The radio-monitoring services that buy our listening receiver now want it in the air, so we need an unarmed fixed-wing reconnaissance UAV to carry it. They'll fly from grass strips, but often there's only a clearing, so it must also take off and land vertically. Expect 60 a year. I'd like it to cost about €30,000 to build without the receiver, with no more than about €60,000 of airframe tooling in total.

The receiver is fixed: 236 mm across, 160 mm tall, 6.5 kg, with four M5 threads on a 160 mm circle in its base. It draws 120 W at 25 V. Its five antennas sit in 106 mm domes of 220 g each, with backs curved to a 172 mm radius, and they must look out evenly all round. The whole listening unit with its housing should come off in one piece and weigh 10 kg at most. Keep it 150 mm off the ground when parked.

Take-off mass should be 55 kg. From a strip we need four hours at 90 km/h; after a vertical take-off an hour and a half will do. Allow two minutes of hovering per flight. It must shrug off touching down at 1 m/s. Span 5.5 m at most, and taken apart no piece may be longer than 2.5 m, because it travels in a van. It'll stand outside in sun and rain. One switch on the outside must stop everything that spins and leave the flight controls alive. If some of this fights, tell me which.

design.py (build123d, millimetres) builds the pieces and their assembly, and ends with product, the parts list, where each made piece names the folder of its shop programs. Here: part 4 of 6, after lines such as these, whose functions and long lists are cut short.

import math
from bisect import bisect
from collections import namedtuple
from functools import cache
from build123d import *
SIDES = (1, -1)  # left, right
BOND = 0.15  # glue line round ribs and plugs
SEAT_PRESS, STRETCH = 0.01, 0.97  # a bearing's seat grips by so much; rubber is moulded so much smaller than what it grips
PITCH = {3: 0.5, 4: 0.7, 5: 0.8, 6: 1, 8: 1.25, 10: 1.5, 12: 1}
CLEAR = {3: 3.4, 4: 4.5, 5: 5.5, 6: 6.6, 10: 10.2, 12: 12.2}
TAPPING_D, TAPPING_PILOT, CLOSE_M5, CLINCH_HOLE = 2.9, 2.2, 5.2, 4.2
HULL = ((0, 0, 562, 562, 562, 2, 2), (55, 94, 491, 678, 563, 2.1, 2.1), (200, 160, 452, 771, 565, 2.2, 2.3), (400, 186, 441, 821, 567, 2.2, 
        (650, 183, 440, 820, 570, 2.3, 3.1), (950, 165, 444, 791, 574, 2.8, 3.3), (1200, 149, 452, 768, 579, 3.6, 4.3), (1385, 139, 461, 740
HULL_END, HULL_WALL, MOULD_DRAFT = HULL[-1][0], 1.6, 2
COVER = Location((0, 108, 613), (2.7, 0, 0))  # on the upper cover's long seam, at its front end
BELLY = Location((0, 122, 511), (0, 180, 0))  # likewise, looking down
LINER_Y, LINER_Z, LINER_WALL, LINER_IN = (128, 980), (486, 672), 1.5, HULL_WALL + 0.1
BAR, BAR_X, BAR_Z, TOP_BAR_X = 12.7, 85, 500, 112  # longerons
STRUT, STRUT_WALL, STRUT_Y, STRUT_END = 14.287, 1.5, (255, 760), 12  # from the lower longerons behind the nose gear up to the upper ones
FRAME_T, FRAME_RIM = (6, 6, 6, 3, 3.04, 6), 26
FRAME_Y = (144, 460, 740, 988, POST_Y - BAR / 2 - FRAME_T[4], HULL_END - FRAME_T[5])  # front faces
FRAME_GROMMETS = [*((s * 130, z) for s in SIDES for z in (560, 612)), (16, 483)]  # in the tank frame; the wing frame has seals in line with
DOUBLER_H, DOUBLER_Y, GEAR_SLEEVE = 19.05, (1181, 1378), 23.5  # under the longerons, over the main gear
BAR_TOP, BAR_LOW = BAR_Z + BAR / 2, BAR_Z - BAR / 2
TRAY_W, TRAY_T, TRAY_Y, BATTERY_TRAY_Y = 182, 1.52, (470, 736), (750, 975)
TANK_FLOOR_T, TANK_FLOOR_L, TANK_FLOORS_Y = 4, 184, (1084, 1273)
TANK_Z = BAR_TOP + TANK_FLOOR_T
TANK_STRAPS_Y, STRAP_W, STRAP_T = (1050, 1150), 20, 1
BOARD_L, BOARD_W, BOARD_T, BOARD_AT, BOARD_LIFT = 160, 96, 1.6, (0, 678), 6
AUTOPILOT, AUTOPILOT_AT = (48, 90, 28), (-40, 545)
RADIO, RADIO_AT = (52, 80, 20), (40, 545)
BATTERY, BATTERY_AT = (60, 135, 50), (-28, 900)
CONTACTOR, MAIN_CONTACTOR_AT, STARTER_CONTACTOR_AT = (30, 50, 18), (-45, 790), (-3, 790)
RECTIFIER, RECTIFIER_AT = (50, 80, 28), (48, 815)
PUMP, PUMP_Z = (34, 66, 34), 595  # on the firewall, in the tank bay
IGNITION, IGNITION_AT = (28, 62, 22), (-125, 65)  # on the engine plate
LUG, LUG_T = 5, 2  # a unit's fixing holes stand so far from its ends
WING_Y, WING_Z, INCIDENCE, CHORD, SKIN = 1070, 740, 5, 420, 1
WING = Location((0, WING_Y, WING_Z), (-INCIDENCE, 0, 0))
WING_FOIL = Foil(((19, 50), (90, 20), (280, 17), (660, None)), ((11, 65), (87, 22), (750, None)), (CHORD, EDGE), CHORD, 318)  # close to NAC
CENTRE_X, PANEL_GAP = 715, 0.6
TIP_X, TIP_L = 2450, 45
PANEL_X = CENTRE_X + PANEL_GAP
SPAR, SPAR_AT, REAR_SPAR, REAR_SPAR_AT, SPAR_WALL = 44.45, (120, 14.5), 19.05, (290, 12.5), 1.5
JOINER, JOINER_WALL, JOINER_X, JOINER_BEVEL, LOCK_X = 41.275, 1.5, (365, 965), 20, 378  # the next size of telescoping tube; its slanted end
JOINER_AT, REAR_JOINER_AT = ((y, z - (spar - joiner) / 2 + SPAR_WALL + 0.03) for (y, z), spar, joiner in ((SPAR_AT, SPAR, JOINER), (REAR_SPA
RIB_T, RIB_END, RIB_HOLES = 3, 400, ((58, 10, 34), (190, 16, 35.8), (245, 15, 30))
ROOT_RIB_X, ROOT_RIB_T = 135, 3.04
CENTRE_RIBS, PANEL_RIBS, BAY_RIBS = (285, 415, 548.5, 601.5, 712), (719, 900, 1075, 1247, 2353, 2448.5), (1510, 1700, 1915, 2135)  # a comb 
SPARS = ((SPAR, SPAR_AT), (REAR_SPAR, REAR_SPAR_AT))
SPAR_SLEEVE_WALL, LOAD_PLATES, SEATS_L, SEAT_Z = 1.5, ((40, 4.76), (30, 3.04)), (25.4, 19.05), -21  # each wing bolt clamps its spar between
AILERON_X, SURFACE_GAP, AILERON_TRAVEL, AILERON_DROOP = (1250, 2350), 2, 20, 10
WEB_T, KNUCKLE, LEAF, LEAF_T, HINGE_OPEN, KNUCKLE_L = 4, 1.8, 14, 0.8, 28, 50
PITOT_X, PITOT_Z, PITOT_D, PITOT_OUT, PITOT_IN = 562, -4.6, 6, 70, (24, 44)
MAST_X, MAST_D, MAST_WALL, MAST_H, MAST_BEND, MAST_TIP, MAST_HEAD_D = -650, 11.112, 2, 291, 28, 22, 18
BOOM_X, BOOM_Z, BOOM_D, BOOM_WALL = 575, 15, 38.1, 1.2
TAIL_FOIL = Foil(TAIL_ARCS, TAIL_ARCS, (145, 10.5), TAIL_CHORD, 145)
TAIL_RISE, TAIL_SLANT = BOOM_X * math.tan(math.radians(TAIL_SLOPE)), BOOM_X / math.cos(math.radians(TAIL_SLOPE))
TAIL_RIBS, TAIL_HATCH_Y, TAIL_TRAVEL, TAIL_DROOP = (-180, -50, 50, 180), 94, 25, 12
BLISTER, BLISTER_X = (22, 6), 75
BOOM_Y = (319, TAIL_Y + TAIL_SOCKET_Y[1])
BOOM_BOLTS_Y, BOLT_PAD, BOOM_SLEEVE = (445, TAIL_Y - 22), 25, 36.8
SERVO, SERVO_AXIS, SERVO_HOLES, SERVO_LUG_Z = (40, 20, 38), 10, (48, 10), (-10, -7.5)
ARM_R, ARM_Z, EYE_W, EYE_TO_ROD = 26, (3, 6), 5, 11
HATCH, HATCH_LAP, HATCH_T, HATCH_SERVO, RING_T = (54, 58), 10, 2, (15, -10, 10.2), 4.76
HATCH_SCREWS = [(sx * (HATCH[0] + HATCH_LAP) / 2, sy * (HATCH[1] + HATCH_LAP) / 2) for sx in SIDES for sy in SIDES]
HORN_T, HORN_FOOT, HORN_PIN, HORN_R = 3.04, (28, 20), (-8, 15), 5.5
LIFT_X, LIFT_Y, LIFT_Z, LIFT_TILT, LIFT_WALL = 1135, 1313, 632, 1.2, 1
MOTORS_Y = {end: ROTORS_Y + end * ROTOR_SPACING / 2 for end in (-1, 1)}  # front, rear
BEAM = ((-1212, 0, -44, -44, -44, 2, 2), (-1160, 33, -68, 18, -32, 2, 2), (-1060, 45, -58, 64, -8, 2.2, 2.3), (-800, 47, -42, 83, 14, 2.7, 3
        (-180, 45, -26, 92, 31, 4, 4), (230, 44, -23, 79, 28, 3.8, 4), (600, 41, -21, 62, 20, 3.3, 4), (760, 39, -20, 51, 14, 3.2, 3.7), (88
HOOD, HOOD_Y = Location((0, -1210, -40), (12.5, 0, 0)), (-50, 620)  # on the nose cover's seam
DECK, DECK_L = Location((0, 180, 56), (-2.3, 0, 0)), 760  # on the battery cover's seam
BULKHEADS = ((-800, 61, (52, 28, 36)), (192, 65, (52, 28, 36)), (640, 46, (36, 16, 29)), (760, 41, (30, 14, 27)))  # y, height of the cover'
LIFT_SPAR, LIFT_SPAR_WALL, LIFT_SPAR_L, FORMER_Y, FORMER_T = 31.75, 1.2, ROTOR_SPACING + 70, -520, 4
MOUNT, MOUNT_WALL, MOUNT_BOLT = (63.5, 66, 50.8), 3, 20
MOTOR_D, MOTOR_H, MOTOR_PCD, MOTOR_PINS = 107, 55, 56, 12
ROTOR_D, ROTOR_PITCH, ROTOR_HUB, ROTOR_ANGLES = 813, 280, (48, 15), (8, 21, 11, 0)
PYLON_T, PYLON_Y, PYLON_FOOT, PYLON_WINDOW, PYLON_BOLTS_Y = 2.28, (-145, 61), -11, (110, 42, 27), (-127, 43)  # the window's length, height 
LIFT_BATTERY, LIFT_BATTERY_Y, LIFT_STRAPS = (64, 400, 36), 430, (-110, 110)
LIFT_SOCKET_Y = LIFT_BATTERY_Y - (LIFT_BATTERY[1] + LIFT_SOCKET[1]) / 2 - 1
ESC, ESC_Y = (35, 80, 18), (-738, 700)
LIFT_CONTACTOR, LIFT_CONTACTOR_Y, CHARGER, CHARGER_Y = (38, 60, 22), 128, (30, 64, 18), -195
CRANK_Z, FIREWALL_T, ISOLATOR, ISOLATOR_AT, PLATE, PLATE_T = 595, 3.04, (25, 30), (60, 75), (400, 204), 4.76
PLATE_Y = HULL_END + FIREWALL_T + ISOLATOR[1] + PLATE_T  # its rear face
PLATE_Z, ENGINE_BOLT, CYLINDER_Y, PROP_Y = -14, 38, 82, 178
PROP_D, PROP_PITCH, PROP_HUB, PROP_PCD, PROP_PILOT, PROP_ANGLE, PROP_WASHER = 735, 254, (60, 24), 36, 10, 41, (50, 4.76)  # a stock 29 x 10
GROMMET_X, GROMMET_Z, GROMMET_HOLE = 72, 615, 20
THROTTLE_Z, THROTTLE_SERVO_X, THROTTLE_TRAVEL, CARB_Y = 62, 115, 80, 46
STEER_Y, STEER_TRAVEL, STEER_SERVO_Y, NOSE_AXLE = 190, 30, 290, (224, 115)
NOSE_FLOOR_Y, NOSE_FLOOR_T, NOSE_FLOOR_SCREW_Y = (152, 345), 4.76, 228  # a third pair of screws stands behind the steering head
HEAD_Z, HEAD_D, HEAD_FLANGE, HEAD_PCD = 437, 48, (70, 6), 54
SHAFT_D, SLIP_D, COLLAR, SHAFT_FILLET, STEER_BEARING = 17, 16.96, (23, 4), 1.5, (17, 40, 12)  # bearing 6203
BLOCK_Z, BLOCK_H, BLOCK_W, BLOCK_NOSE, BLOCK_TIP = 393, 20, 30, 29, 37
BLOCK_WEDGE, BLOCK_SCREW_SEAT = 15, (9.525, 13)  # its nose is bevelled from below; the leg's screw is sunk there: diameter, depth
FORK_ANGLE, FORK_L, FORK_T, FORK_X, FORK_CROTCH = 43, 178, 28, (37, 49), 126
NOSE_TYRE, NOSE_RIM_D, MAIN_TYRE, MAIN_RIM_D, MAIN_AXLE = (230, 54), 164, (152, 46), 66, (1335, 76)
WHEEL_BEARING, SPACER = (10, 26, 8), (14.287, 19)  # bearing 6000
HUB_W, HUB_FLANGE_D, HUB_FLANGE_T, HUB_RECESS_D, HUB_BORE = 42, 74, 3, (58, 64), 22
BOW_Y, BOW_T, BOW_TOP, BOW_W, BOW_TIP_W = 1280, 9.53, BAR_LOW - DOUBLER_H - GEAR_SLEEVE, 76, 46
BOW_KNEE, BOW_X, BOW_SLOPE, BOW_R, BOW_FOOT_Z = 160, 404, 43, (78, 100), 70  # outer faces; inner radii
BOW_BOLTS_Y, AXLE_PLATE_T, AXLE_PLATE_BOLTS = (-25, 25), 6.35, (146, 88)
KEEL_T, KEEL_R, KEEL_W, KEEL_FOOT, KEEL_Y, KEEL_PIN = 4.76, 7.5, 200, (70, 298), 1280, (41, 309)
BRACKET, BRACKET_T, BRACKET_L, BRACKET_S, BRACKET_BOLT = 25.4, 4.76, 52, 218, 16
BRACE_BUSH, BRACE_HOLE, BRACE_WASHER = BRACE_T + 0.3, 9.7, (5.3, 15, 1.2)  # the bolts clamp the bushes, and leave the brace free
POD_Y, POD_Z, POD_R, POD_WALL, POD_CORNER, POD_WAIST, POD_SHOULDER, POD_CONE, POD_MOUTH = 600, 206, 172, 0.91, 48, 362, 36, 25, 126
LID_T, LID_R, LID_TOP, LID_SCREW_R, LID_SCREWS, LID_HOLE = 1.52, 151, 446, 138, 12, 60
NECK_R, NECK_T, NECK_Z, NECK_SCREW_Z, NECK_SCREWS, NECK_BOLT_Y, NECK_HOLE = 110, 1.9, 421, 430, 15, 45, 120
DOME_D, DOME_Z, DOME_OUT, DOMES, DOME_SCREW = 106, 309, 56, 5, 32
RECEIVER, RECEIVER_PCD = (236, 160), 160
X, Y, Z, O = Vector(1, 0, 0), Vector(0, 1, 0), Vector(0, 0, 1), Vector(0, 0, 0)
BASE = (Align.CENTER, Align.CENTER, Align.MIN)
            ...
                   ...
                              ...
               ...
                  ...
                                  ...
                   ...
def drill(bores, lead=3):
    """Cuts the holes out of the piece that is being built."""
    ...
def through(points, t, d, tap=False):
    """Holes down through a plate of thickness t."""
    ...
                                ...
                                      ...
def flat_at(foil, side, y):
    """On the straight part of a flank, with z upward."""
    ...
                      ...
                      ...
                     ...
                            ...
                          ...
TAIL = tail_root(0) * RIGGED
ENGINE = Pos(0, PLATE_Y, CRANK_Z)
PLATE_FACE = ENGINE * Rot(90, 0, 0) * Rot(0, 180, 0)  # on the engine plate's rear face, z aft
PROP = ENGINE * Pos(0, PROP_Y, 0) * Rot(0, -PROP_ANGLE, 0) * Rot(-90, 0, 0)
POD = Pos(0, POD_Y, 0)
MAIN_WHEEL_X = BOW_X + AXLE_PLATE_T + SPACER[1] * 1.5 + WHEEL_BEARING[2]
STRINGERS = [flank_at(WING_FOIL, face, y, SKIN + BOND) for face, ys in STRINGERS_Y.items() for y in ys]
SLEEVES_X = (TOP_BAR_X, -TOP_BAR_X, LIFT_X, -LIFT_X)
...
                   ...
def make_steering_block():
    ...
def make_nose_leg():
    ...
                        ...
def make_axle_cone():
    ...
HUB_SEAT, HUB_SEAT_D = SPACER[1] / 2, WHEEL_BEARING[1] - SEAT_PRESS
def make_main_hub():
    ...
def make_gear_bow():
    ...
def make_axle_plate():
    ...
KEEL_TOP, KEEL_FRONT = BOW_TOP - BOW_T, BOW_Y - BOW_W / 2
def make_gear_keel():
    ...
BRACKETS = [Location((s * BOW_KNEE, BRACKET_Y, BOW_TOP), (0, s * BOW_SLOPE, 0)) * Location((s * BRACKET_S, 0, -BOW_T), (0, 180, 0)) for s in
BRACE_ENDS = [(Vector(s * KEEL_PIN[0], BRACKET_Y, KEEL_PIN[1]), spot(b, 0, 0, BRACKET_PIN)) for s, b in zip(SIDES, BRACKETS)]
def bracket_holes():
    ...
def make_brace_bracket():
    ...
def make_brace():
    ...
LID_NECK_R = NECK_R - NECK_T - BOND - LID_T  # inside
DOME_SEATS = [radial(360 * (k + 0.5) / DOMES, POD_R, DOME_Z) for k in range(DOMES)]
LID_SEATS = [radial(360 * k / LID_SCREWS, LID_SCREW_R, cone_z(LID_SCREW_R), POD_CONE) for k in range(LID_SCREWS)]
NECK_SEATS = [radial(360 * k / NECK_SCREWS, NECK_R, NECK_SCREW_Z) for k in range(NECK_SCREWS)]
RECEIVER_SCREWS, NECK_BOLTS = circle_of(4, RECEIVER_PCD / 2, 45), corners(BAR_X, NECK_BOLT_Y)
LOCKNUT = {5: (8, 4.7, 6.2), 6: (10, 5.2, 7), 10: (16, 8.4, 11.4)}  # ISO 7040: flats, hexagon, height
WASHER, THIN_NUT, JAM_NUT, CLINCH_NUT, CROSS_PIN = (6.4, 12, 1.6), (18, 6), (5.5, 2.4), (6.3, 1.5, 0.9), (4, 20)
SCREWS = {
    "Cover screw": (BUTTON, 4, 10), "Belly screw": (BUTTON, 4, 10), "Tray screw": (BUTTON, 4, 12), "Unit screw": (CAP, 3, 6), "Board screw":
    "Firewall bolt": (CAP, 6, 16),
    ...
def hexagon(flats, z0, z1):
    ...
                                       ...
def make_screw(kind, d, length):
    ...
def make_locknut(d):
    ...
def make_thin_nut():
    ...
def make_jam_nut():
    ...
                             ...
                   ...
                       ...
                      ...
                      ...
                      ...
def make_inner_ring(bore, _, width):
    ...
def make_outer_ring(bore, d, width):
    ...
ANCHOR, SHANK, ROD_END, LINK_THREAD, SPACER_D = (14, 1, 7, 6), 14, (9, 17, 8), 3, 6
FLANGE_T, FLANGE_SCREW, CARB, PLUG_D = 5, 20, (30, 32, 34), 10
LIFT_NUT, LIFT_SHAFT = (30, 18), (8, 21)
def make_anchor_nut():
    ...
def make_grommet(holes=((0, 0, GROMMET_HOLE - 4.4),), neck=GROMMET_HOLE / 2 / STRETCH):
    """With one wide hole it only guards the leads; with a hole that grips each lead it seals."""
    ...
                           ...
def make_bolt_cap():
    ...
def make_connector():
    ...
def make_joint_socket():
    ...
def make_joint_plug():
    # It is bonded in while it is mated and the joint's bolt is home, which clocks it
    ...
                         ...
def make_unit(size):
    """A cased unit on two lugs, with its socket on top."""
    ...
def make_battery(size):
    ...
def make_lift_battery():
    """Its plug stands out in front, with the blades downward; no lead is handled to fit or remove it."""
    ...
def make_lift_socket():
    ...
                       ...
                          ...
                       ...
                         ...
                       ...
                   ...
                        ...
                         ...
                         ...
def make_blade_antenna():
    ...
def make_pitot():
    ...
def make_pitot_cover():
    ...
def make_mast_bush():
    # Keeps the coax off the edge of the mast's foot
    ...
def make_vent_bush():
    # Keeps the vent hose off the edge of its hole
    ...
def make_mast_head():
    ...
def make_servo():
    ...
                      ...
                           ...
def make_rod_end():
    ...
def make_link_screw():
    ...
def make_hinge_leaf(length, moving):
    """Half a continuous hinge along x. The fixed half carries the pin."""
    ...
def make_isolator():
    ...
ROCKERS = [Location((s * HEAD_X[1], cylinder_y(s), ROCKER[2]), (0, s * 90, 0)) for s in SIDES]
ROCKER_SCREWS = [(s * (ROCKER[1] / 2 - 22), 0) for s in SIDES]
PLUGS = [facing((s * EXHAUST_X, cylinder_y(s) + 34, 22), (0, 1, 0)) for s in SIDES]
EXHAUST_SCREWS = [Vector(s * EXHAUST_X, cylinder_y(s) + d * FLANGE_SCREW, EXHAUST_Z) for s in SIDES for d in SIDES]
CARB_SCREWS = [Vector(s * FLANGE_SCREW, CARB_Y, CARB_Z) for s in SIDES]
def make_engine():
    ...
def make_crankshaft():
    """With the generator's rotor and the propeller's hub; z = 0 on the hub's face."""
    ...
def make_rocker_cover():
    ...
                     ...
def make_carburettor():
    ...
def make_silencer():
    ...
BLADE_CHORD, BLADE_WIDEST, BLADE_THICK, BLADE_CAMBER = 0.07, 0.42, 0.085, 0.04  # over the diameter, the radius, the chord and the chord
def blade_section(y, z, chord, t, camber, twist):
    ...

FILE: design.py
def make_propeller(d, pitch, hub, bores, hand):
    """Two blades along y, which push the air toward +z. Left-handed ones (-1) do so when they turn counter-clockwise about z, right-handed ones (1) clockwise."""
    sections, root = [], hub[0] / 2 / d
    for k in range(25):
        share = root + (1 - root) * sin(90 * k / 24)
        chord = BLADE_CHORD * d * (math.sqrt(1 - (0.98 * (share - BLADE_WIDEST) / (1 - BLADE_WIDEST)) ** 2) if share > BLADE_WIDEST else 1 - 0.45 * (1 - share / BLADE_WIDEST) ** 2)
        near_hub = math.exp(-((share - root) / 0.2) ** 2)
        twist = math.degrees(math.atan(pitch / (math.pi * share * d))) * (1 - 0.95 * near_hub)
        sections.append(blade_section(share * d / 2, hub[1] / 2, chord, BLADE_THICK * chord * (1 - near_hub) + 0.7 * hub[1] * near_hub, BLADE_CAMBER * chord * (1 - near_hub), hand * twist))
    blade = Solid.make_loft(sections)
    with BuildPart() as propeller:
        Cylinder(hub[0] / 2, hub[1], align=BASE)
        with PolarLocations(0, 2):
            add(blade)
        drill(bores)
    return propeller.part


def make_pusher(): return make_propeller(PROP_D, PROP_PITCH, PROP_HUB, through([(0, 0)], PROP_HUB[1], PROP_PILOT + 0.1) + through(PROP_BOLTS, PROP_HUB[1], CLOSE_M5), -1)
def make_lift_rotor(hand): return make_propeller(ROTOR_D, ROTOR_PITCH, ROTOR_HUB, through([(0, 0)], ROTOR_HUB[1], LIFT_SHAFT[0] + 0.1) + through([(s * MOTOR_PINS, 0) for s in SIDES], ROTOR_HUB[1], 4.1), hand)
def stator_holes(): return [thread_hole((x, y, 0), Z, 4, 9) for x, y in MOTOR_SCREWS]


def make_lift_stator():
    with BuildPart() as stator:
        add(turned((7.55, 0), (35, 0), (35, 11), (MOTOR_D / 2 - 6, 11), (MOTOR_D / 2 - 6, MOTOR_H - 9), (7.55, MOTOR_H - 9)))
        drill(stator_holes())
    return stator.part


def make_lift_bell():
    r, top = MOTOR_D / 2, MOTOR_H + ROTOR_HUB[1] + LIFT_SHAFT[1]
    with BuildPart() as bell:
        add(turned((0, 1), (7.5, 1), (7.5, MOTOR_H - 8.95), (12, MOTOR_H - 8.95), (12, MOTOR_H - 8), (r - 5.4, MOTOR_H - 8), (r - 5.4, 10), (r, 10), (r, MOTOR_H - 7), (r - 6, MOTOR_H - 4), (ROTOR_HUB[0] / 2, MOTOR_H - 4),
                   (ROTOR_HUB[0] / 2, MOTOR_H), (LIFT_SHAFT[0] / 2, MOTOR_H), (LIFT_SHAFT[0] / 2, top), (0, top)))
        with Locations(*[(s * MOTOR_PINS, 0, MOTOR_H) for s in SIDES]):
            Cylinder(2, 8, align=BASE)
        with Locations((0, 0, MOTOR_H - 6)):
            with PolarLocations(35, 6):
                Cylinder(9, 6, mode=Mode.SUBTRACT)
    return bell.part


def make_rotor_nut():
    d, high = LIFT_NUT
    with BuildPart() as nut:
        add(turned((LIFT_SHAFT[0] / 2, 0), (d / 2, 0), (d / 2, 3), (8, 9), (LIFT_SHAFT[0] / 2, 9)))
        add(hexagon(13, 0, high))
        Hole(LIFT_SHAFT[0] / 2)
    return nut.part


def make_tyre(size, rim, bead, flange, grooves):
    r, half = size[0] / 2, size[1] / 2
    with BuildPart() as tyre:
        with BuildSketch(Plane.XZ) as section_:
            Polygon((STRETCH * rim / 2, -bead / 2), (flange / 2, -bead / 2), (flange / 2 + 5, -half), (r, -half), (r, half), (flange / 2 + 5, half), (flange / 2, bead / 2), (STRETCH * rim / 2, bead / 2), align=None)
            fillet(section_.vertices().group_by(Axis.X)[-1], min(0.75 * half if grooves else half - 2, r - flange / 2 - 6))
            for z in grooves:
                with Locations((r, z)):
                    Rectangle(6, 1.6, mode=Mode.SUBTRACT)
        revolve(axis=Axis.Z)
    return tyre.part


def make_main_tyre(): return make_tyre(MAIN_TYRE, MAIN_RIM_D, HUB_W - 2 * HUB_FLANGE_T, HUB_FLANGE_D, (-10.5, -3.5, 3.5, 10.5))
def make_nose_tyre(): return make_tyre(NOSE_TYRE, NOSE_RIM_D - 6, HUB_W - 2 * HUB_FLANGE_T, NOSE_RIM_D, ())


def make_nose_wheel():
    r, half, face, seat_r = NOSE_RIM_D / 2, HUB_W / 2, HUB_SEAT + WHEEL_BEARING[2], HUB_SEAT_D / 2 - SEAT_PRESS
    with BuildPart() as wheel:
        rim = [(r - 24, 8), (r - 9, half), (r, half), (r, half - HUB_FLANGE_T), (r - 3, half - HUB_FLANGE_T)]
        add(turned(*rim, *((x, -z) for x, z in reversed(rim))))
        Cylinder(seat_r + 7, 2 * face)
        with BuildSketch():  # the spokes taper outward
            with PolarLocations(0, 5, 18):
                Polygon((seat_r + 2, -11), (r - 22, -6), (r - 22, 6), (seat_r + 2, 11), align=None)
        extrude(amount=7, both=True)
        Hole(HUB_BORE / 2)
        with Locations((0, 0, face), (0, 0, -face)):
            Cylinder(seat_r, 2 * WHEEL_BEARING[2], mode=Mode.SUBTRACT)
    return wheel.part


def receiver_holes(): return [thread_hole((x, y, 0), Z, 5, 11) for x, y in RECEIVER_SCREWS]


def make_receiver():
    with BuildPart() as receiver:
        Cylinder(RECEIVER[0] / 2, RECEIVER[1], align=BASE)
        chamfer(receiver.edges().filter_by(GeomType.CIRCLE), 4)
        Cylinder(12, RECEIVER[1] + 16, align=BASE)  # its socket
        drill(receiver_holes())
    return receiver.part


def dome_holes(): return [thread_hole((s * DOME_SCREW, 0, 0), Z, 4, 9) for s in SIDES]


def make_dome():
    with BuildPart() as dome:
        with Locations((0, 0, -12)):
            Cylinder(DOME_D / 2, DOME_OUT + 12, align=BASE)
        fillet(dome.edges().group_by(Axis.Z)[-1], DOME_D / 2 - 2)
        with Locations((0, 0, -POD_R)):
            Cylinder(POD_R, 2 * DOME_D, rotation=(0, 90, 0), mode=Mode.SUBTRACT)
        drill(dome_holes())
    return dome.part


# ---------------------------------------------------------------- the aircraft

def heads(bores, lift=0, frame=Location()): return [frame * facing(b.at - b.along * lift, -b.along) for b in bores]
def tails(bores, grip, frame=Location()): return [frame * facing(b.at + b.along * grip, b.along) for b in bores]
def standing(points, z, frame=Location()): return [frame * Pos(x, y, z) for x, y in points]
def hanging(points, z, frame=Location()): return [frame * Location((x, y, z), (180, 0, 0)) for x, y in points]
def each(frames, places): return [f * p for f in frames for p in places]
def both(xs): return [s * x for s in SIDES for x in xs]
def copies(name, block=0, size=1): return [f"{name}-{block * size + k + 1}" for k in range(size)]
def copy(name, k=0): return f"{name}-{k + 1}"
def numbers(v): return [round(c, 4) for c in v]
def put(names, come=None, travel=60): return {"put": [names] if isinstance(names, str) else names, **({"from": numbers(come), "travel": travel} if come else {})}
def wound(names): return {"put": names, "in_place": "wound"}
def aside(name, steps, come, travel): return [{"group": name, "steps": steps}, put("@" + name, come, travel)]
def glued(some, others, how="glue"): return [[a, b, how] for a in some for b in others]
def paired(some, others, how="glue"): return [[a, b, how] for a, b in zip(some, others)]
def made(folder, material, finish): return {"folder": folder, "material": material, "finish": finish}
def threads(bores, male=False): return [{"male": male, "d": b.d, "pitch": PITCH[b.d], "from": numbers(b.at), "to": numbers(b.at + b.along * b.thread)} for b in bores]
def bought(name, material, finish, grams, female=(), male=()): return {"bought": name, "material": material, "finish": finish, "grams": grams, **({"threads": threads(female) + threads(male, True)} if female or male else {})}
def hinge(name, on, moves, frame, axis, **more): return {"name": name, "type": "hinge", "on": on, "moves": moves, "at": numbers(frame.position), "axis": numbers(way(frame, axis)), **more}


def cable(d, *points, finish="black rubber"):
    corners_ = [Vector(p) for p in points]
    points = [*(p for a, b in zip(corners_, corners_[1:]) for step in [(b - a).normalized() * 30] for p in ((a, a + step, b - step) if (b - a).length > 100 else (a,))), corners_[-1]]
    runs = [(b - a).normalized() for a, b in zip(points, points[1:])]
    return {"d": d, "finish": finish, "through": [["airframe", numbers(p), numbers((a + b).normalized())] for p, a, b in zip(points, runs[:1] + runs, runs + runs[-1:])]}


if __name__ == "__main__":
    LIFTS, TAILS, ROOTS = [lift_frame(s) for s in SIDES], [tail_frame(s) for s in SIDES], [tail_root(s) for s in SIDES]
    TURNED_ROUND = (Location(), Rot(0, 0, 180))
    MOUNTS = [motor_frame(*m) for m in MOTORS]
    DRIVES = [m * Location((0, 0, -MOUNT[2]), (180, 0, 0)) for m in MOUNTS]
    BELLS = [d * Rot(0, 0, a) for d, a in zip(DRIVES, ROTOR_ANGLES)]
    WHEELS = [wheel_frame(0, NOSE_AXLE), *(wheel_frame(s * MAIN_WHEEL_X, MAIN_AXLE) * Rot(0, 90 - 90 * s, 0) for s in SIDES)]
    BEARING_Z, BEARING_FACE, SPACER_STEP = (HUB_SEAT, -HUB_SEAT - WHEEL_BEARING[2]), HUB_SEAT + WHEEL_BEARING[2], SPACER[1] + WHEEL_BEARING[2]
    STEERING, TRAY_TOP, FIREWALL_Y = Pos(0, STEER_Y, 0), BAR_TOP + TRAY_T, HULL_END + FIREWALL_T
    BOOMS = [WING * Location((s * BOOM_X, 0, BOOM_Z)) for s in SIDES]
    SURFACE_LS = [AILERON_L] * 2 + [RUDDERVATOR_L] * 2
    FITTING_SEATS = [FILLER_SEAT, STOP_SEAT, STARTER_PLUG_SEAT, *BLADE_SEATS, GNSS_SEAT]
    AXLE_PLATE_X = BOW_X + AXLE_PLATE_T
    JOINTS = [*(WING * facing((s * CENTRE_X, *RIB_HOLES[1][:2]), X * s) for s in SIDES), *(b * facing((0, BOOM_Y[0], 0), Y) for b in BOOMS)]  # where the panels and the tail booms plug in
    ROOT_GROMMETS = [(1, *RIB_HOLES[1][:2]), (-1, *RIB_HOLES[1][:2]), (1, *RIB_HOLES[0][:2])]

    WING_RIBS, PANEL_MIDDLE = [0, *both(CENTRE_RIBS), *both(PANEL_RIBS)], (PANEL_RIBS[0] + PANEL_RIBS[-1]) / 2
    SEAL_PLACES = [across(FRAME_Y[3] + FRAME_T[3]) * Pos(x, z) for x, z in FRAME_GROMMETS]
    PUMP_PLACE = across(HULL_END) * Location((0, PUMP_Z, 0), (0, 0, 90))

    def on_spar(k, z, xs=SLEEVES_X): return standing([(x, SPARS[k][1][0]) for x in xs], SPARS[k][1][1] + z, WING)
    MAST = WING * Pos(MAST_X, REAR_SPAR_AT[0], MAST_FOOT)
    PITOT_TUBE = WING * PITOT * Rot(90, 0, 0)

    at = {  # pieces that go in along their own z axis
        "Cover screw": [on_skin(HULL, p, CLEAR[4]) for p in COVER_SEATS],
        "Belly screw": [on_skin(HULL, p, CLEAR[4]) for p in BELLY_SEATS],
        "Anchor nut": [under_skin(HULL, p, ANCHOR[0] / 2, LINER_IN + LINER_WALL + 0.05) for s in SIDES for p in COVER_SEATS + BELLY_SEATS if p.position.X * s > 0]
        + [POD * p * Location((0, 0, -POD_WALL - 0.1), (180, 0, 0)) for p in LID_SEATS],
        "Fuel filler": [on_skin(HULL, FILLER_SEAT, CLEAR[12])],
        "Stop switch": [on_skin(HULL, STOP_SEAT, CLEAR[12])],
        "Starter plug": [on_skin(HULL, STARTER_PLUG_SEAT, CLEAR[12])],
        "Blade antenna": [on_skin(HULL, p, CLEAR[12]) for p in BLADE_SEATS],
        "Satellite antenna": [GNSS_SEAT],
        "Fitting nut": [under_skin(HULL, p, THIN_NUT[0] / 2, HULL_WALL) for p in FITTING_SEATS],
        "Tow loop": [LOOP_SEAT],
        "Tank fitting": heads(tank_holes(), 0, Pos(0, 0, TANK_Z)),
        "Tray screw": standing(NOSE_FLOOR_SCREWS, BAR_TOP + NOSE_FLOOR_T) + standing(tray_screws(TRAY_Y) + tray_screws(BATTERY_TRAY_Y), TRAY_TOP),
        "Unit screw": standing(TRAY_UNIT_SCREWS + BATTERY_TRAY_UNIT_SCREWS, TRAY_TOP + LUG_T) + each(LIFTS, standing(LIFT_UNIT_SCREWS, LIFT_SPAR / 2 + LUG_T)) + [ENGINE * facing((x, LUG_T, z), Y) for x, z in IGNITION_SCREWS]
        + standing(PUMP_SCREWS, LUG_T, across(HULL_END)),
        "Clinch nut": hanging(TRAY_UNIT_SCREWS + BOARD_SCREWS + BATTERY_TRAY_UNIT_SCREWS, BAR_TOP),
        "Rivet nut": each(LIFTS, standing(LIFT_UNIT_SCREWS, LIFT_SPAR / 2)),
        "Post screw": [facing((x, FRAME_Y[4], z), -Y) for x, z in POST_SCREWS],
        "Strut bolt": [facing(p + X * s * x, X * s) for s in SIDES for p, x in zip(STRUT_ENDS, (STRUT_X + STRUT / 2, TOP_BAR_X + BAR / 2))],
        "Strut nut": [facing(p + X * s * x, -X * s) for s in SIDES for p, x in zip(STRUT_ENDS, (BAR_X - BAR / 2, STRUT_X - STRUT / 2))],
        "Board spacer": standing(BOARD_SCREWS, TRAY_TOP),
        "Board screw": standing(BOARD_SCREWS, TRAY_TOP + BOARD_LIFT + BOARD_T),
        "Firewall bolt": [facing((x, FIREWALL_Y, z), Y) for x, z in FIREWALL_BOLTS],
        "Grommet": [facing((s * GROMMET_X, HULL_END, GROMMET_Z), Y) for s in SIDES] + [facing((x, FRAME_Y[4], z), Y) for x, z in FRAME_GROMMETS]
        + [WING * facing((s * (ROOT_RIB_X - ROOT_RIB_T / 2), y, z), X * s) for s, y, z in ROOT_GROMMETS],
        "Isolator": [facing((x, FIREWALL_Y, CRANK_Z + z), Y) for x, z in ISOLATORS],
        "Isolator screw": [facing((x, y, CRANK_Z + z), s * Y) for y, s in ((HULL_END, -1), (PLATE_Y, 1)) for x, z in ISOLATORS],
        "Engine bolt": [ENGINE * facing((x, -PLATE_T, z), -Y) for x, z in corners(ENGINE_BOLT, ENGINE_BOLT)],
        "Rocker cover": [ENGINE * r for r in ROCKERS],
        "Rocker screw": [p for r in ROCKERS for p in standing(ROCKER_SCREWS, 12, ENGINE * r)],
        "Plug cap": [ENGINE * p for p in PLUGS],
        "Flange screw": [ENGINE * Pos(p + Z * FLANGE_T) for p in CARB_SCREWS] + [ENGINE * facing(p - Z * FLANGE_T, -Z) for p in EXHAUST_SCREWS],
        "Propeller": [PROP],
        "Propeller washer": [PROP * Pos(0, 0, PROP_HUB[1])],
        "Propeller bolt": standing(PROP_BOLTS, PROP_HUB[1] + PROP_WASHER[1], PROP),
        "Servo screw": [p for link in LINKS[:2] for p in standing(SERVO_SCREWS, SERVO_LUG_Z[1], link.servo)],
        "Lug screw": [p for link in LINKS[2:] for p in standing(SERVO_SCREWS, SERVO_LUG_Z[1], link.servo)],
        "Rod nut": [p * Location((ROD_END[1], 0, EYE_W / 2), (0, 90, 0)) * Rot(0, 0, 90) for link in LINKS for p in link.eyes],
        "Link screw": [p for link in LINKS for p in link.pins],
        "Hatch screw": each(HATCHES, hanging(HATCH_SCREWS, -HATCH_T)),
        "Head screw": standing(circle_of(4, HEAD_PCD / 2, 45), BAR_TOP + NOSE_FLOOR_T, STEERING),
        "Cross pin": [facing((0, STEER_Y + CROSS_PIN[1] / 2, ARM_PIN_Z), -Y)],
        "Block bolt": heads(block_holes(), 0, STEERING * Pos(0, 0, BLOCK_Z)),
        "Block nut": tails(block_holes(), BLOCK_W, STEERING * Pos(0, 0, BLOCK_Z)),
        "Leg screw": hanging([(0, -BLOCK_NOSE)], BLOCK_Z + BLOCK_SCREW_SEAT[1], STEERING),
        "Nose axle": [WHEELS[0] * Pos(0, 0, FORK_X[1] + 1)],
        "Main axle": [w * Pos(0, 0, BEARING_FACE) for w in WHEELS[1:]],
        "Axle nut": hanging([(0, 0)], -FORK_X[1] - 1, WHEELS[0]) + each(WHEELS[1:], hanging([(0, 0)], BOW_X - MAIN_WHEEL_X)),
        "Axle plate bolt": [facing((s * AXLE_PLATE_X, BOW_Y, z), s * X) for s in SIDES for z in AXLE_PLATE_BOLTS],
        "Axle plate nut": [facing((s * (BOW_X - BOW_T), BOW_Y, z), -s * X) for s in SIDES for z in AXLE_PLATE_BOLTS],
        "Bracket bolt": [p for b in BRACKETS for p in heads(bracket_holes()[:2], BOW_T, b)],
        "Bracket nut": [p for b in BRACKETS for p in tails(bracket_holes()[:2], BRACKET_T, b)],
        "Brace bush": [facing(p - Y * BRACE_BUSH, Y) for ends in BRACE_ENDS for p in ends],
        "Brace washer": [facing(p - Y * t, Y * s) for ends in BRACE_ENDS for p, t, s in zip(ends, (0, BRACE_BUSH), SIDES)],
        "Brace bolt": [facing(p - Y * (BRACE_BUSH + t), -Y) for ends in BRACE_ENDS for p, t in zip(ends, (KEEL_T, BRACE_WASHER[2]))],
        "Brace nut": [facing(p + Y * t, Y) for ends in BRACE_ENDS for p, t in zip(ends, (BRACE_WASHER[2], BRACKET_T))],
        "Gear washer": hanging([(s * BAR_X, BOW_Y + BOW_BOLTS_Y[1]) for s in SIDES], KEEL_TOP),
        "Gear bolt": [p for y, t in zip(BOW_BOLTS_Y, (KEEL_T, WASHER[2])) for p in hanging([(s * BAR_X, BOW_Y + y) for s in SIDES], KEEL_TOP - t)],
        "Long sleeve": on_spar(0, -SPAR / 2),
        "Short sleeve": on_spar(1, -REAR_SPAR / 2),
        "Front load plate": on_spar(0, SPAR / 2),
        "Rear load plate": on_spar(1, REAR_SPAR / 2),
        "Front spar seat": on_spar(0, -SPAR / 2 - SEATS_H[0]),
        "Rear spar seat": on_spar(1, -REAR_SPAR / 2 - SEATS_H[1]),
        "Centre stringer": each([WING], STRINGERS),
        "Panel stringer": each([WING * Pos(s * PANEL_MIDDLE, 0, 0) for s in SIDES], STRINGERS),
        "Tail blister": each(TAILS, hanging([(s * BLISTER_X, 0) for s in SIDES], -0.1, flat_at(TAIL_FOIL, -1, TAIL_HATCH_Y))),
        "Gear sleeve": hanging([(s * BAR_X, BOW_Y + y) for y in BOW_BOLTS_Y for s in SIDES], BAR_LOW - DOUBLER_H),
        "Front wing bolt": on_spar(0, SPAR / 2 + LOAD_PLATES[0][1], SLEEVES_X[:2]),
        "Lift boom bolt": on_spar(0, SPAR / 2 + LOAD_PLATES[0][1], SLEEVES_X[2:]),
        "Rear wing bolt": on_spar(1, REAR_SPAR / 2 + LOAD_PLATES[1][1]),
        "Bolt cap": [WING * Pos(x, 0, 0) * p for x in SLEEVES_X for p in BOLT_HEAD_SEATS],
        "Lock bolt": hanging([(s * LOCK_X, SPAR_AT[0]) for s in SIDES], SPAR_AT[1] - SPAR / 2, WING),
        "Mast head": [MAST * facing((0, MAST_BEND + MAST_TIP, MAST_H + MAST_BEND), Y)],
        "Pitot tube": [PITOT_TUBE],
        "Pitot cover": [PITOT_TUBE * Pos(0, 0, PITOT_OUT)],
        "Boom bolt": [b * facing((s * BOLT_PAD, y, 0), s * X) for y in BOOM_BOLTS_Y for s, b in zip(SIDES, BOOMS)],
        "Boom sleeve": [b * facing((-BOOM_SLEEVE / 2, y, 0), X) for b in BOOMS for y in BOOM_BOLTS_Y],
        "Joint socket": JOINTS,
        "Boom nut": [b * facing((-s * BOLT_PAD, y, 0), -s * X) for y in BOOM_BOLTS_Y for s, b in zip(SIDES, BOOMS)],
        "Crush sleeve": each(LIFTS, [*(Pos(0, MOTORS_Y[e] + s * MOUNT_BOLT, LIFT_SPAR_WALL - LIFT_SPAR / 2) for e in SIDES for s in SIDES), *(facing((LIFT_SPAR_WALL - LIFT_SPAR / 2, y, 0), X) for y in PYLON_BOLTS_Y)]),
        "Pylon block": each(LIFTS, PYLON_SEATS),
        "Pylon bolt": each(LIFTS, [facing((LIFT_SPAR / 2 + PYLON_T, y, z), X) for y, z in PYLON_BOLTS]),
        "Pylon nut": each(LIFTS, [facing((-LIFT_SPAR / 2 - PYLON_T, y, z), -X) for y, z in PYLON_BOLTS]),
        "Motor controller": each(LIFTS, [Pos(0, y, LIFT_SPAR / 2) for y in ESC_Y]),
        "Lift battery": each(LIFTS, [Pos(0, LIFT_BATTERY_Y, LIFT_SPAR / 2)]),
        "Battery socket": each(LIFTS, [Pos(0, LIFT_SOCKET_Y, LIFT_SPAR / 2)]),
        "Lift contactor": each(LIFTS, [Pos(0, LIFT_CONTACTOR_Y, LIFT_SPAR / 2)]),
        "Lift charger": each(LIFTS, [Pos(0, CHARGER_Y, LIFT_SPAR / 2)]),
        "Motor screw": each(MOUNTS, standing(MOTOR_SCREWS, MOUNT_WALL - MOUNT[2])),
        "Mount bolt": each(MOUNTS, standing([(0, s * MOUNT_BOLT) for s in SIDES], LIFT_SPAR)),
        "Mount nut": each(MOUNTS, hanging([(0, s * MOUNT_BOLT) for s in SIDES], -MOUNT_WALL)),
        "Left-hand rotor": [BELLS[k] * Pos(0, 0, MOTOR_H) for k in (0, 3)],
        "Right-hand rotor": [BELLS[k] * Pos(0, 0, MOTOR_H) for k in (1, 2)],
        "Rotor nut": [d * Pos(0, 0, MOTOR_H + ROTOR_HUB[1]) for d in DRIVES],
        "Hood": [f * HOOD for f in LIFTS],
        "Battery cover": [f * DECK for f in LIFTS],
        "Hood screw": each(LIFTS, [on_skin(BEAM, p, CLEAR[3]) for p in HOOD_SEATS]),
        "Battery cover screw": each(LIFTS, [on_skin(BEAM, p, CLEAR[3]) for p in DECK_SEATS]),
        "Cover insert": each(LIFTS, [under_skin(BEAM, p, 2, LIFT_WALL + 0.15) * Rot(180, 0, 0) for p in HOOD_SEATS + DECK_SEATS]),
        "Neck bolt": hanging(NECK_BOLTS, BAR_LOW - NECK_T, POD),
        "Neck screw": each([POD], NECK_SEATS),
        "Neck nut": each(each([POD], NECK_SEATS), hanging([(0, 0)], math.sqrt(LID_NECK_R ** 2 - ANCHOR[0] ** 2 / 4) - NECK_R - 0.03)),
        "Lid screw": [POD * p * Pos(0, 0, LID_T) for p in LID_SEATS],
        "Dome": each([POD], DOME_SEATS),
        "Dome screw": each(each([POD], DOME_SEATS), hanging([(s * DOME_SCREW, 0) for s in SIDES], -POD_WALL - 0.04)),
        "Receiver screw": hanging(RECEIVER_SCREWS, POD_Z, POD)}

    screw = {name: make_screw(*size) for name, size in SCREWS.items()}
    locknut = {d: make_locknut(d) for d in LOCKNUT}
    lower_longeron, upper_longeron, anchor_nut, blade_antenna, thin_nut = make_lower_longeron(), make_upper_longeron(), make_anchor_nut(), make_blade_antenna(), make_thin_nut()
    tank_fitting, tank_strap, board_spacer, isolator, rocker_cover, plug_cap = make_tank_fitting(), make_tank_strap(), make_board_spacer(), make_isolator(), make_rocker_cover(), make_plug_cap()
    servo, servo_arm, rod_end, link_screw, servo_hatch, hatch_ring, horn = make_servo(), make_servo_arm(), make_rod_end(), make_link_screw(), make_servo_hatch(), make_hatch_ring(), make_horn()
    aileron_rod, ruddervator_rod = make_rod(LINKS[2].rod_length), make_rod(LINKS[4].rod_length)
    steering_outer, steering_inner, wheel_outer, wheel_inner = (make(*size) for size in (STEER_BEARING, WHEEL_BEARING) for make in (make_outer_ring, make_inner_ring))
    axle_spacer, axle_cone = make_axle_spacer(), make_axle_cone()
    main_hub, main_tyre, axle_plate, brace_bracket, brace, washer = make_main_hub(), make_main_tyre(), make_axle_plate(), make_brace_bracket(), make_brace(), make_washer(*WASHER)
    nose_strut, brace_bush, brace_washer, bolt_cap, lift_socket = make_nose_strut(), make_crush_sleeve(BRACE_BUSH), make_washer(*BRACE_WASHER), make_bolt_cap(), make_lift_socket()
    wing_rib, bay_rib, panel_spar, panel_rear_spar, joiner, rear_joiner, lock_nut = make_wing_rib(), make_bay_rib(), make_panel_spar(), make_panel_rear_spar(), make_joiner(), make_rear_joiner(), make_lock_nut()
    crush_sleeve, boom_sleeve, gear_sleeve, grommet, jam_nut = make_crush_sleeve(LIFT_SPAR - LIFT_SPAR_WALL), make_crush_sleeve(BOOM_SLEEVE), make_sleeve(GEAR_SLEEVE), make_grommet(), make_jam_nut()
    wing_post, gear_doubler, tank_floor, root_rib, clinch_nut, rivet_nut = make_wing_post(), make_gear_doubler(), make_tank_floor(), make_root_rib(), make_clinch_nut(), make_rivet_nut()
    connector, joint_socket, joint_plug, battery_cover, hood_post, cover_insert = make_connector(), make_joint_socket(), make_joint_plug(), make_battery_cover(), make_hood_post(), make_insert()
    long_sleeve, short_sleeve, aileron_web, tail_web = make_spar_sleeve(SPAR), make_spar_sleeve(REAR_SPAR), make_aileron_web(), make_tail_web()
    front_load_plate, rear_load_plate, front_spar_seat, rear_spar_seat = (make(k) for make in (make_load_plate, make_spar_seat) for k in (0, 1))
    centre_stringer, panel_stringer, panel_nose_strip, tip_plug, blister = make_stringer(CENTRE_STRINGER_L), make_stringer(PANEL_STRINGER_L), make_panel_nose_strip(), make_tip_plug(), make_blister()
    aileron, ruddervator, aileron_plug, ruddervator_plug = make_aileron(), make_ruddervator(), make_end_plug(WING_FOIL), make_end_plug(TAIL_FOIL)
    aileron_hinge, aileron_leaf, tail_hinge, tail_leaf = (make_hinge_leaf(length, moving) for length in (AILERON_L, RUDDERVATOR_L) for moving in (0, 1))
    boom_socket, tail_boom, fin, tail_upper_skin, tail_lower_skin, tail_rib, tail_spar = make_boom_socket(), make_tail_boom(), make_fin(), make_tail_skin(1), make_tail_skin(-1), make_tail_rib(), make_tail_spar()
    lift_left, lift_right, hood, bulkheads, lift_spar, pylon, scoop = make_lift_half(1), make_lift_half(-1), make_hood(), [make_bulkhead(k) for k in range(len(BULKHEADS))], make_lift_spar(), make_pylon(), make_scoop()

    former, motor_mount, pylon_block, lift_battery, lift_strap = make_former(), make_motor_mount(), make_pylon_block(), make_lift_battery(), make_lift_strap()
    controller, lift_contactor, charger = make_unit(ESC), make_unit(LIFT_CONTACTOR), make_unit(CHARGER)
    stator, bell, left_rotor, right_rotor, rotor_nut, dome = make_lift_stator(), make_lift_bell(), make_lift_rotor(-1), make_lift_rotor(1), make_rotor_nut(), make_dome()

    assembly = Compound(children=[
        *[Pos(s * BAR_X, 0, BAR_Z) * lower_longeron for s in SIDES],  # Lower longeron
        *[Pos(s * TOP_BAR_X, 0, 0) * TOP_BAR * upper_longeron for s in SIDES],  # Upper longeron
        across(FRAME_Y[0] + FRAME_T[0]) * make_frame(0),  # Nose frame-1
        across(FRAME_Y[1] + FRAME_T[1]) * make_frame(1),  # Front bay frame-1
        across(FRAME_Y[2] + FRAME_T[2]) * make_frame(2),  # Rear bay frame-1
        across(FRAME_Y[3] + FRAME_T[3]) * make_frame(3),  # Wing frame-1
        across(FRAME_Y[4] + FRAME_T[4]) * make_frame(4),  # Tank frame-1
        across(FRAME_Y[5] + FRAME_T[5]) * make_frame(5),  # End frame-1
        *[Plane(STRUT_ENDS[0] + X * s * STRUT_X, x_dir=STRUT_RUN, z_dir=X.cross(STRUT_RUN)).location * nose_strut for s in SIDES],  # Nose strut
        *[p * screw["Strut bolt"] for p in at["Strut bolt"]],  # Strut bolt
        *[p * locknut[5] for p in at["Strut nut"]],  # Strut nut
        SEAL_PLACES[0] * make_cable_seal("Lower left"),  # Lower left cable seal-1
        SEAL_PLACES[1] * make_cable_seal("Upper left"),  # Upper left cable seal-1
        SEAL_PLACES[2] * make_cable_seal("Lower right"),  # Lower right cable seal-1
        SEAL_PLACES[3] * make_cable_seal("Upper right"),  # Upper right cable seal-1
        *[Pos(s * TOP_BAR_X, 0, 0) * wing_post for s in SIDES],  # Wing post
        *[p * screw["Post screw"] for p in at["Post screw"]],  # Post screw
        *[Pos(s * BAR_X, 0, BAR_LOW - DOUBLER_H / 2) * gear_doubler for s in SIDES],  # Gear doubler
        Location() * make_fuselage_half(1),  # Left fuselage half-1
        Location() * make_fuselage_half(-1),  # Right fuselage half-1
        Location() * make_liner(1),  # Left liner-1
        Location() * make_liner(-1),  # Right liner-1
        Location() * make_sill(0),  # Front sill-1
        Location() * make_sill(1),  # Rear sill-1
        COVER * make_upper_cover(),  # Upper cover-1
        BELLY * make_belly_panel(),  # Belly panel-1
        NOSE_SCOOP_SEAT * make_nose_scoop(),  # Nose scoop-1
        VENT_SEAT * make_vent_bush(),  # Vent bush-1
        *[p * screw["Cover screw"] for p in at["Cover screw"]],  # Cover screw
        *[p * screw["Belly screw"] for p in at["Belly screw"]],  # Belly screw
        *[p * anchor_nut for p in at["Anchor nut"]],  # Anchor nut
        at["Fuel filler"][0] * make_filler(),  # Fuel filler-1
        at["Stop switch"][0] * make_stop_switch(),  # Stop switch-1
        at["Starter plug"][0] * make_starter_plug(),  # Starter plug-1
        *[p * blade_antenna for p in at["Blade antenna"]],  # Blade antenna
        GNSS_SEAT * make_gnss_antenna(),  # Satellite antenna-1
        *[p * thin_nut for p in at["Fitting nut"]],  # Fitting nut
        LOOP_SEAT * make_tow_loop(),  # Tow loop-1
        Location() * make_loop_block(),  # Loop block-1
        *[Pos(0, y, BAR_TOP) * tank_floor for y in TANK_FLOORS_Y],  # Tank floor
        Pos(0, 0, TANK_Z) * make_tank(),  # Fuel tank-1
        *[p * tank_fitting for p in at["Tank fitting"]],  # Tank fitting
        at["Tank fitting"][2] * make_vent_valve(),  # Vent valve-1
        *[Pos(0, y, 0) * tank_strap for y in TANK_STRAPS_Y],  # Tank strap
        Pos(0, 0, BAR_TOP) * make_nose_floor(),  # Nose floor-1
        Pos(0, 0, BAR_TOP) * make_avionics_tray(),  # Avionics tray-1
        Pos(0, 0, BAR_TOP) * make_battery_tray(),  # Battery tray-1
        *[p * screw["Tray screw"] for p in at["Tray screw"]],  # Tray screw
        *[p * clinch_nut for p in at["Clinch nut"]],  # Clinch nut
        Pos(*BOARD_AT, TRAY_TOP + BOARD_LIFT) * make_power_board(),  # Power board-1
        *[p * board_spacer for p in at["Board spacer"]],  # Board spacer
        *[p * screw["Board screw"] for p in at["Board screw"]],  # Board screw
        Pos(*AUTOPILOT_AT, TRAY_TOP) * make_unit(AUTOPILOT),  # Autopilot-1
        Pos(*RADIO_AT, TRAY_TOP) * make_unit(RADIO),  # Radio-1
        Pos(*RECTIFIER_AT, TRAY_TOP) * make_unit(RECTIFIER),  # Rectifier-1
        PUMP_PLACE * make_unit(PUMP),  # Fuel pump-1
        Pos(*MAIN_CONTACTOR_AT, TRAY_TOP) * make_unit(CONTACTOR),  # Main contactor-1
        Pos(*STARTER_CONTACTOR_AT, TRAY_TOP) * make_unit(CONTACTOR),  # Starter contactor-1
        Pos(*BATTERY_AT, TRAY_TOP) * make_battery(BATTERY),  # Flight battery-1
        Pos(*BATTERY_AT, TRAY_TOP) * make_battery_strap(),  # Battery strap-1
        *[p * screw["Unit screw"] for p in at["Unit screw"]],  # Unit screw
        across(FIREWALL_Y) * make_firewall(),  # Firewall-1
        *[p * screw["Firewall bolt"] for p in at["Firewall bolt"]],  # Firewall bolt
        *[p * grommet for p in at["Grommet"]],  # Grommet
        *[p * isolator for p in at["Isolator"]],  # Isolator
        *[p * screw["Isolator screw"] for p in at["Isolator screw"]],  # Isolator screw
        ENGINE * across(0) * make_engine_plate(),  # Engine plate-1
        ENGINE * make_engine(),  # Engine-1
        PROP * make_crankshaft(),  # Crankshaft-1
        *[p * screw["Engine bolt"] for p in at["Engine bolt"]],  # Engine bolt
        *[p * rocker_cover for p in at["Rocker cover"]],  # Rocker cover
        *[p * screw["Rocker screw"] for p in at["Rocker screw"]],  # Rocker screw
        *[p * plug_cap for p in at["Plug cap"]],  # Plug cap
        ENGINE * make_carburettor(),  # Carburettor-1
        THROTTLE * Rot(0, 0, -90 - THROTTLE_TRAVEL / 2) * make_throttle_lever(),  # Throttle lever-1
        ENGINE * make_silencer(),  # Silencer-1
        *[p * screw["Flange screw"] for p in at["Flange screw"]],  # Flange screw
        PLATE_FACE * Location((-IGNITION_AT[0], IGNITION_AT[1], 0), (0, 0, 90)) * make_unit(IGNITION),  # Ignition unit-1
        PROP * make_pusher(),  # Propeller-1
        at["Propeller washer"][0] * make_prop_washer(),  # Propeller washer-1
        *[p * screw["Propeller bolt"] for p in at["Propeller bolt"]],  # Propeller bolt
        *[link.servo * servo for link in LINKS],  # Servo
        *[link.arm * servo_arm for link in LINKS],  # Servo arm
        *[p * rod_end for link in LINKS for p in link.eyes],  # Rod end
        *[p * jam_nut for p in at["Rod nut"]],  # Rod nut
        *[p * link_screw for p in at["Link screw"]],  # Link screw
        LINKS[0].rod * make_rod(LINKS[0].rod_length),  # Steering rod-1
        LINKS[1].rod * make_rod(LINKS[1].rod_length),  # Throttle rod-1
        *[link.rod * aileron_rod for link in LINKS[2:4]],  # Aileron rod
        *[link.rod * ruddervator_rod for link in LINKS[4:]],  # Ruddervator rod
        *[p * screw["Servo screw"] for p in at["Servo screw"]],  # Servo screw
        *[p * screw["Lug screw"] for p in at["Lug screw"]],  # Lug screw
        *[p * servo_hatch for p in HATCHES],  # Servo hatch
        *[p * Pos(0, 0, SKIN + 0.1) * hatch_ring for p in HATCHES],  # Hatch ring
        *[p * screw["Hatch screw"] for p in at["Hatch screw"]],  # Hatch screw
        *[s * h * horn for s, h in zip(SURFACES, HORNS)],  # Horn
        STEERING * Pos(0, 0, HEAD_Z) * make_steering_head(),  # Steering head-1
        *[p * screw["Head screw"] for p in at["Head screw"]],  # Head screw
        *[STEERING * Pos(0, 0, z - STEER_BEARING[2]) * steering_outer for z in (HEAD_Z + HEAD_SEATS[0], BAR_TOP)],  # Steering bearing outer
        *[STEERING * Pos(0, 0, z - STEER_BEARING[2]) * steering_inner for z in (HEAD_Z + HEAD_SEATS[0], BAR_TOP)],  # Steering bearing inner
        STEERING * Pos(0, 0, BLOCK_Z) * make_steering_shaft(),  # Steering shaft-1
        STEERING * Pos(0, 0, STEER_ARM_Z) * make_steering_arm(),  # Steering arm-1
        at["Cross pin"][0] * make_cross_pin(),  # Cross pin-1
        STEERING * Pos(0, 0, BLOCK_Z) * make_steering_block(),  # Steering block-1
        at["Block bolt"][0] * screw["Block bolt"],  # Block bolt-1
        at["Block nut"][0] * locknut[5],  # Block nut-1
        at["Leg screw"][0] * screw["Leg screw"],  # Leg screw-1
        Location() * make_nose_leg(),  # Nose leg-1
        WHEELS[0] * make_nose_wheel(),  # Nose wheel-1
        WHEELS[0] * make_nose_tyre(),  # Nose tyre-1
        *[w * main_hub for w in WHEELS[1:]],  # Main hub
        *[w * main_tyre for w in WHEELS[1:]],  # Main tyre
        *[w * Pos(0, 0, z) * wheel_outer for w in WHEELS for z in BEARING_Z],  # Wheel bearing outer
        *[w * Pos(0, 0, z) * wheel_inner for w in WHEELS for z in BEARING_Z],  # Wheel bearing inner
        *[w * Pos(0, 0, k * SPACER_STEP - HUB_SEAT) * axle_spacer for k, wheels in ((0, WHEELS), (-1, WHEELS[:1]), (1, WHEELS[:1])) for w in wheels],  # Axle spacer
        *[w * Pos(0, 0, -SPACER_STEP - HUB_SEAT) * axle_cone for w in WHEELS[1:]],  # Axle cone
        at["Nose axle"][0] * screw["Nose axle"],  # Nose axle-1
        *[p * screw["Main axle"] for p in at["Main axle"]],  # Main axle
        *[p * locknut[10] for p in at["Axle nut"]],  # Axle nut
        Location() * make_gear_bow(),  # Gear bow-1
        *[chordwise(x) * axle_plate for x in (BOW_X, -AXLE_PLATE_X)],  # Axle plate
        *[p * screw["Axle plate bolt"] for p in at["Axle plate bolt"]],  # Axle plate bolt
        *[p * locknut[6] for p in at["Axle plate nut"]],  # Axle plate nut
        Location() * make_gear_keel(),  # Gear keel-1
        *[p * brace_bracket for p in BRACKETS],  # Brace bracket
        *[Plane(a, x_dir=b - a, z_dir=-Y).location * brace for a, b in BRACE_ENDS],  # Brace
        *[p * brace_bush for p in at["Brace bush"]],  # Brace bush
        *[p * brace_washer for p in at["Brace washer"]],  # Brace washer
        *[p * screw["Bracket bolt"] for p in at["Bracket bolt"]],  # Bracket bolt
        *[p * locknut[5] for p in at["Bracket nut"]],  # Bracket nut
        *[p * screw["Brace bolt"] for p in at["Brace bolt"]],  # Brace bolt
        *[p * locknut[5] for p in at["Brace nut"]],  # Brace nut
        *[p * gear_sleeve for p in at["Gear sleeve"]],  # Gear sleeve
        *[p * washer for p in at["Gear washer"]],  # Gear washer
        *[p * screw["Gear bolt"] for p in at["Gear bolt"]],  # Gear bolt
        WING * Pos(0, *SPAR_AT) * make_centre_spar(),  # Centre spar-1
        WING * Pos(0, *SPAR_AT) * make_spar_doubler(),  # Spar doubler-1
        WING * Pos(0, *REAR_SPAR_AT) * make_centre_rear_spar(),  # Centre rear spar-1
        *[WING * Pos(0, *SPAR_AT) * r * panel_spar for r in TURNED_ROUND],  # Panel spar
        *[WING * Pos(0, *REAR_SPAR_AT) * r * panel_rear_spar for r in TURNED_ROUND],  # Panel rear spar
        *[WING * Pos(0, *JOINER_AT) * r * joiner for r in TURNED_ROUND],  # Joiner
        *[WING * Pos(0, *REAR_JOINER_AT) * r * rear_joiner for r in TURNED_ROUND],  # Rear joiner
        *[WING * Pos(s * LOCK_X, JOINER_AT[0], JOINER_AT[1] - JOINER / 2 + JOINER_WALL) * lock_nut for s in SIDES],  # Lock block
        *[p * screw["Lock bolt"] for p in at["Lock bolt"]],  # Lock bolt
        *[WING * chordwise(s * ROOT_RIB_X - ROOT_RIB_T / 2) * root_rib for s in SIDES],  # Root rib
        *[WING * chordwise(x - RIB_T / 2) * wing_rib for x in WING_RIBS],  # Wing rib
        *[WING * chordwise(x - RIB_T / 2) * bay_rib for x in both(BAY_RIBS)],  # Bay rib
        *[p * long_sleeve for p in at["Long sleeve"]],  # Long sleeve
        *[p * short_sleeve for p in at["Short sleeve"]],  # Short sleeve
        *[p * front_load_plate for p in at["Front load plate"]],  # Front load plate
        *[p * rear_load_plate for p in at["Rear load plate"]],  # Rear load plate
        *[p * front_spar_seat for p in at["Front spar seat"]],  # Front spar seat
        *[p * rear_spar_seat for p in at["Rear spar seat"]],  # Rear spar seat
        *[p * centre_stringer for p in at["Centre stringer"]],  # Centre stringer
        *[p * panel_stringer for p in at["Panel stringer"]],  # Panel stringer
        WING * make_centre_nose_strip(),  # Centre nose strip-1
        *[WING * Pos(s * (PANEL_X + TIP_X) / 2, 0, 0) * panel_nose_strip for s in SIDES],  # Panel nose strip
        *[WING * chordwise(x) * tip_plug for x in (TIP_X, -TIP_X - RIB_T)],  # Tip plug
        *[p * screw["Front wing bolt"] for p in at["Front wing bolt"]],  # Front wing bolt
        *[p * screw["Rear wing bolt"] for p in at["Rear wing bolt"]],  # Rear wing bolt
        *[p * screw["Lift boom bolt"] for p in at["Lift boom bolt"]],  # Lift boom bolt
        *[p * bolt_cap for p in at["Bolt cap"]],  # Bolt cap
        *[WING * p * connector for p in CONNECTORS],  # Wing connector
        *[p * joint_socket for p in JOINTS],  # Joint socket
        *[p * joint_plug for p in JOINTS],  # Joint plug
        WING * make_centre_skin(1),  # Centre upper skin-1
        WING * make_centre_skin(-1),  # Centre lower skin-1
        WING * make_panel_skin(1, 1),  # Left upper skin-1
        WING * make_panel_skin(-1, 1),  # Left lower skin-1
        WING * make_panel_skin(1, -1),  # Right upper skin-1
        WING * make_panel_skin(-1, -1),  # Right lower skin-1
        WING * Pos(TIP_X + BOND, 0, 0) * make_wing_tip(1),  # Left wing tip-1
        WING * Pos(-TIP_X - BOND, 0, 0) * make_wing_tip(-1),  # Right wing tip-1
        *[WING * Pos(s * sum(AILERON_X) / 2, 0, 0) * across(WING_FOIL.hinge - KNUCKLE) * aileron_web for s in SIDES],  # Aileron web
        *[p * aileron for p in SURFACES[:2]],  # Aileron
        *[p * chordwise(x) * aileron_plug for p, h in zip(SURFACES[:2], HORNS) for x in (h.position.X - HORN_FOOT[1] / 2, AILERON_L / 2 - RIB_T, -AILERON_L / 2)],  # Aileron plug
        *[p * aileron_hinge for p in HINGES[:2]],  # Aileron hinge
        *[p * aileron_leaf for p in SURFACES[:2]],  # Aileron hinge leaf
        MAST * make_mast(),  # Mast-1
        MAST * make_mast_bush(),  # Mast bush-1
        at["Mast head"][0] * make_mast_head(),  # Mast head-1
        WING * PITOT * make_pitot_holder(),  # Pitot holder-1
        PITOT_TUBE * make_pitot(),  # Pitot tube-1
        at["Pitot cover"][0] * make_pitot_cover(),  # Pitot cover-1
        *[WING * Pos(s * BOOM_X, 0, 0) * boom_socket for s in SIDES],  # Boom socket
        *[b * Location((0, BOOM_Y[0], 0), (-90, 0, 0)) * tail_boom for b in BOOMS],  # Tail boom
        *[p * boom_sleeve for p in at["Boom sleeve"]],  # Boom sleeve
        *[p * screw["Boom bolt"] for p in at["Boom bolt"]],  # Boom bolt
        *[p * locknut[5] for p in at["Boom nut"]],  # Boom nut
        TAIL * Pos(0, 0, TAIL_RISE) * make_tail_apex(),  # Tail apex-1
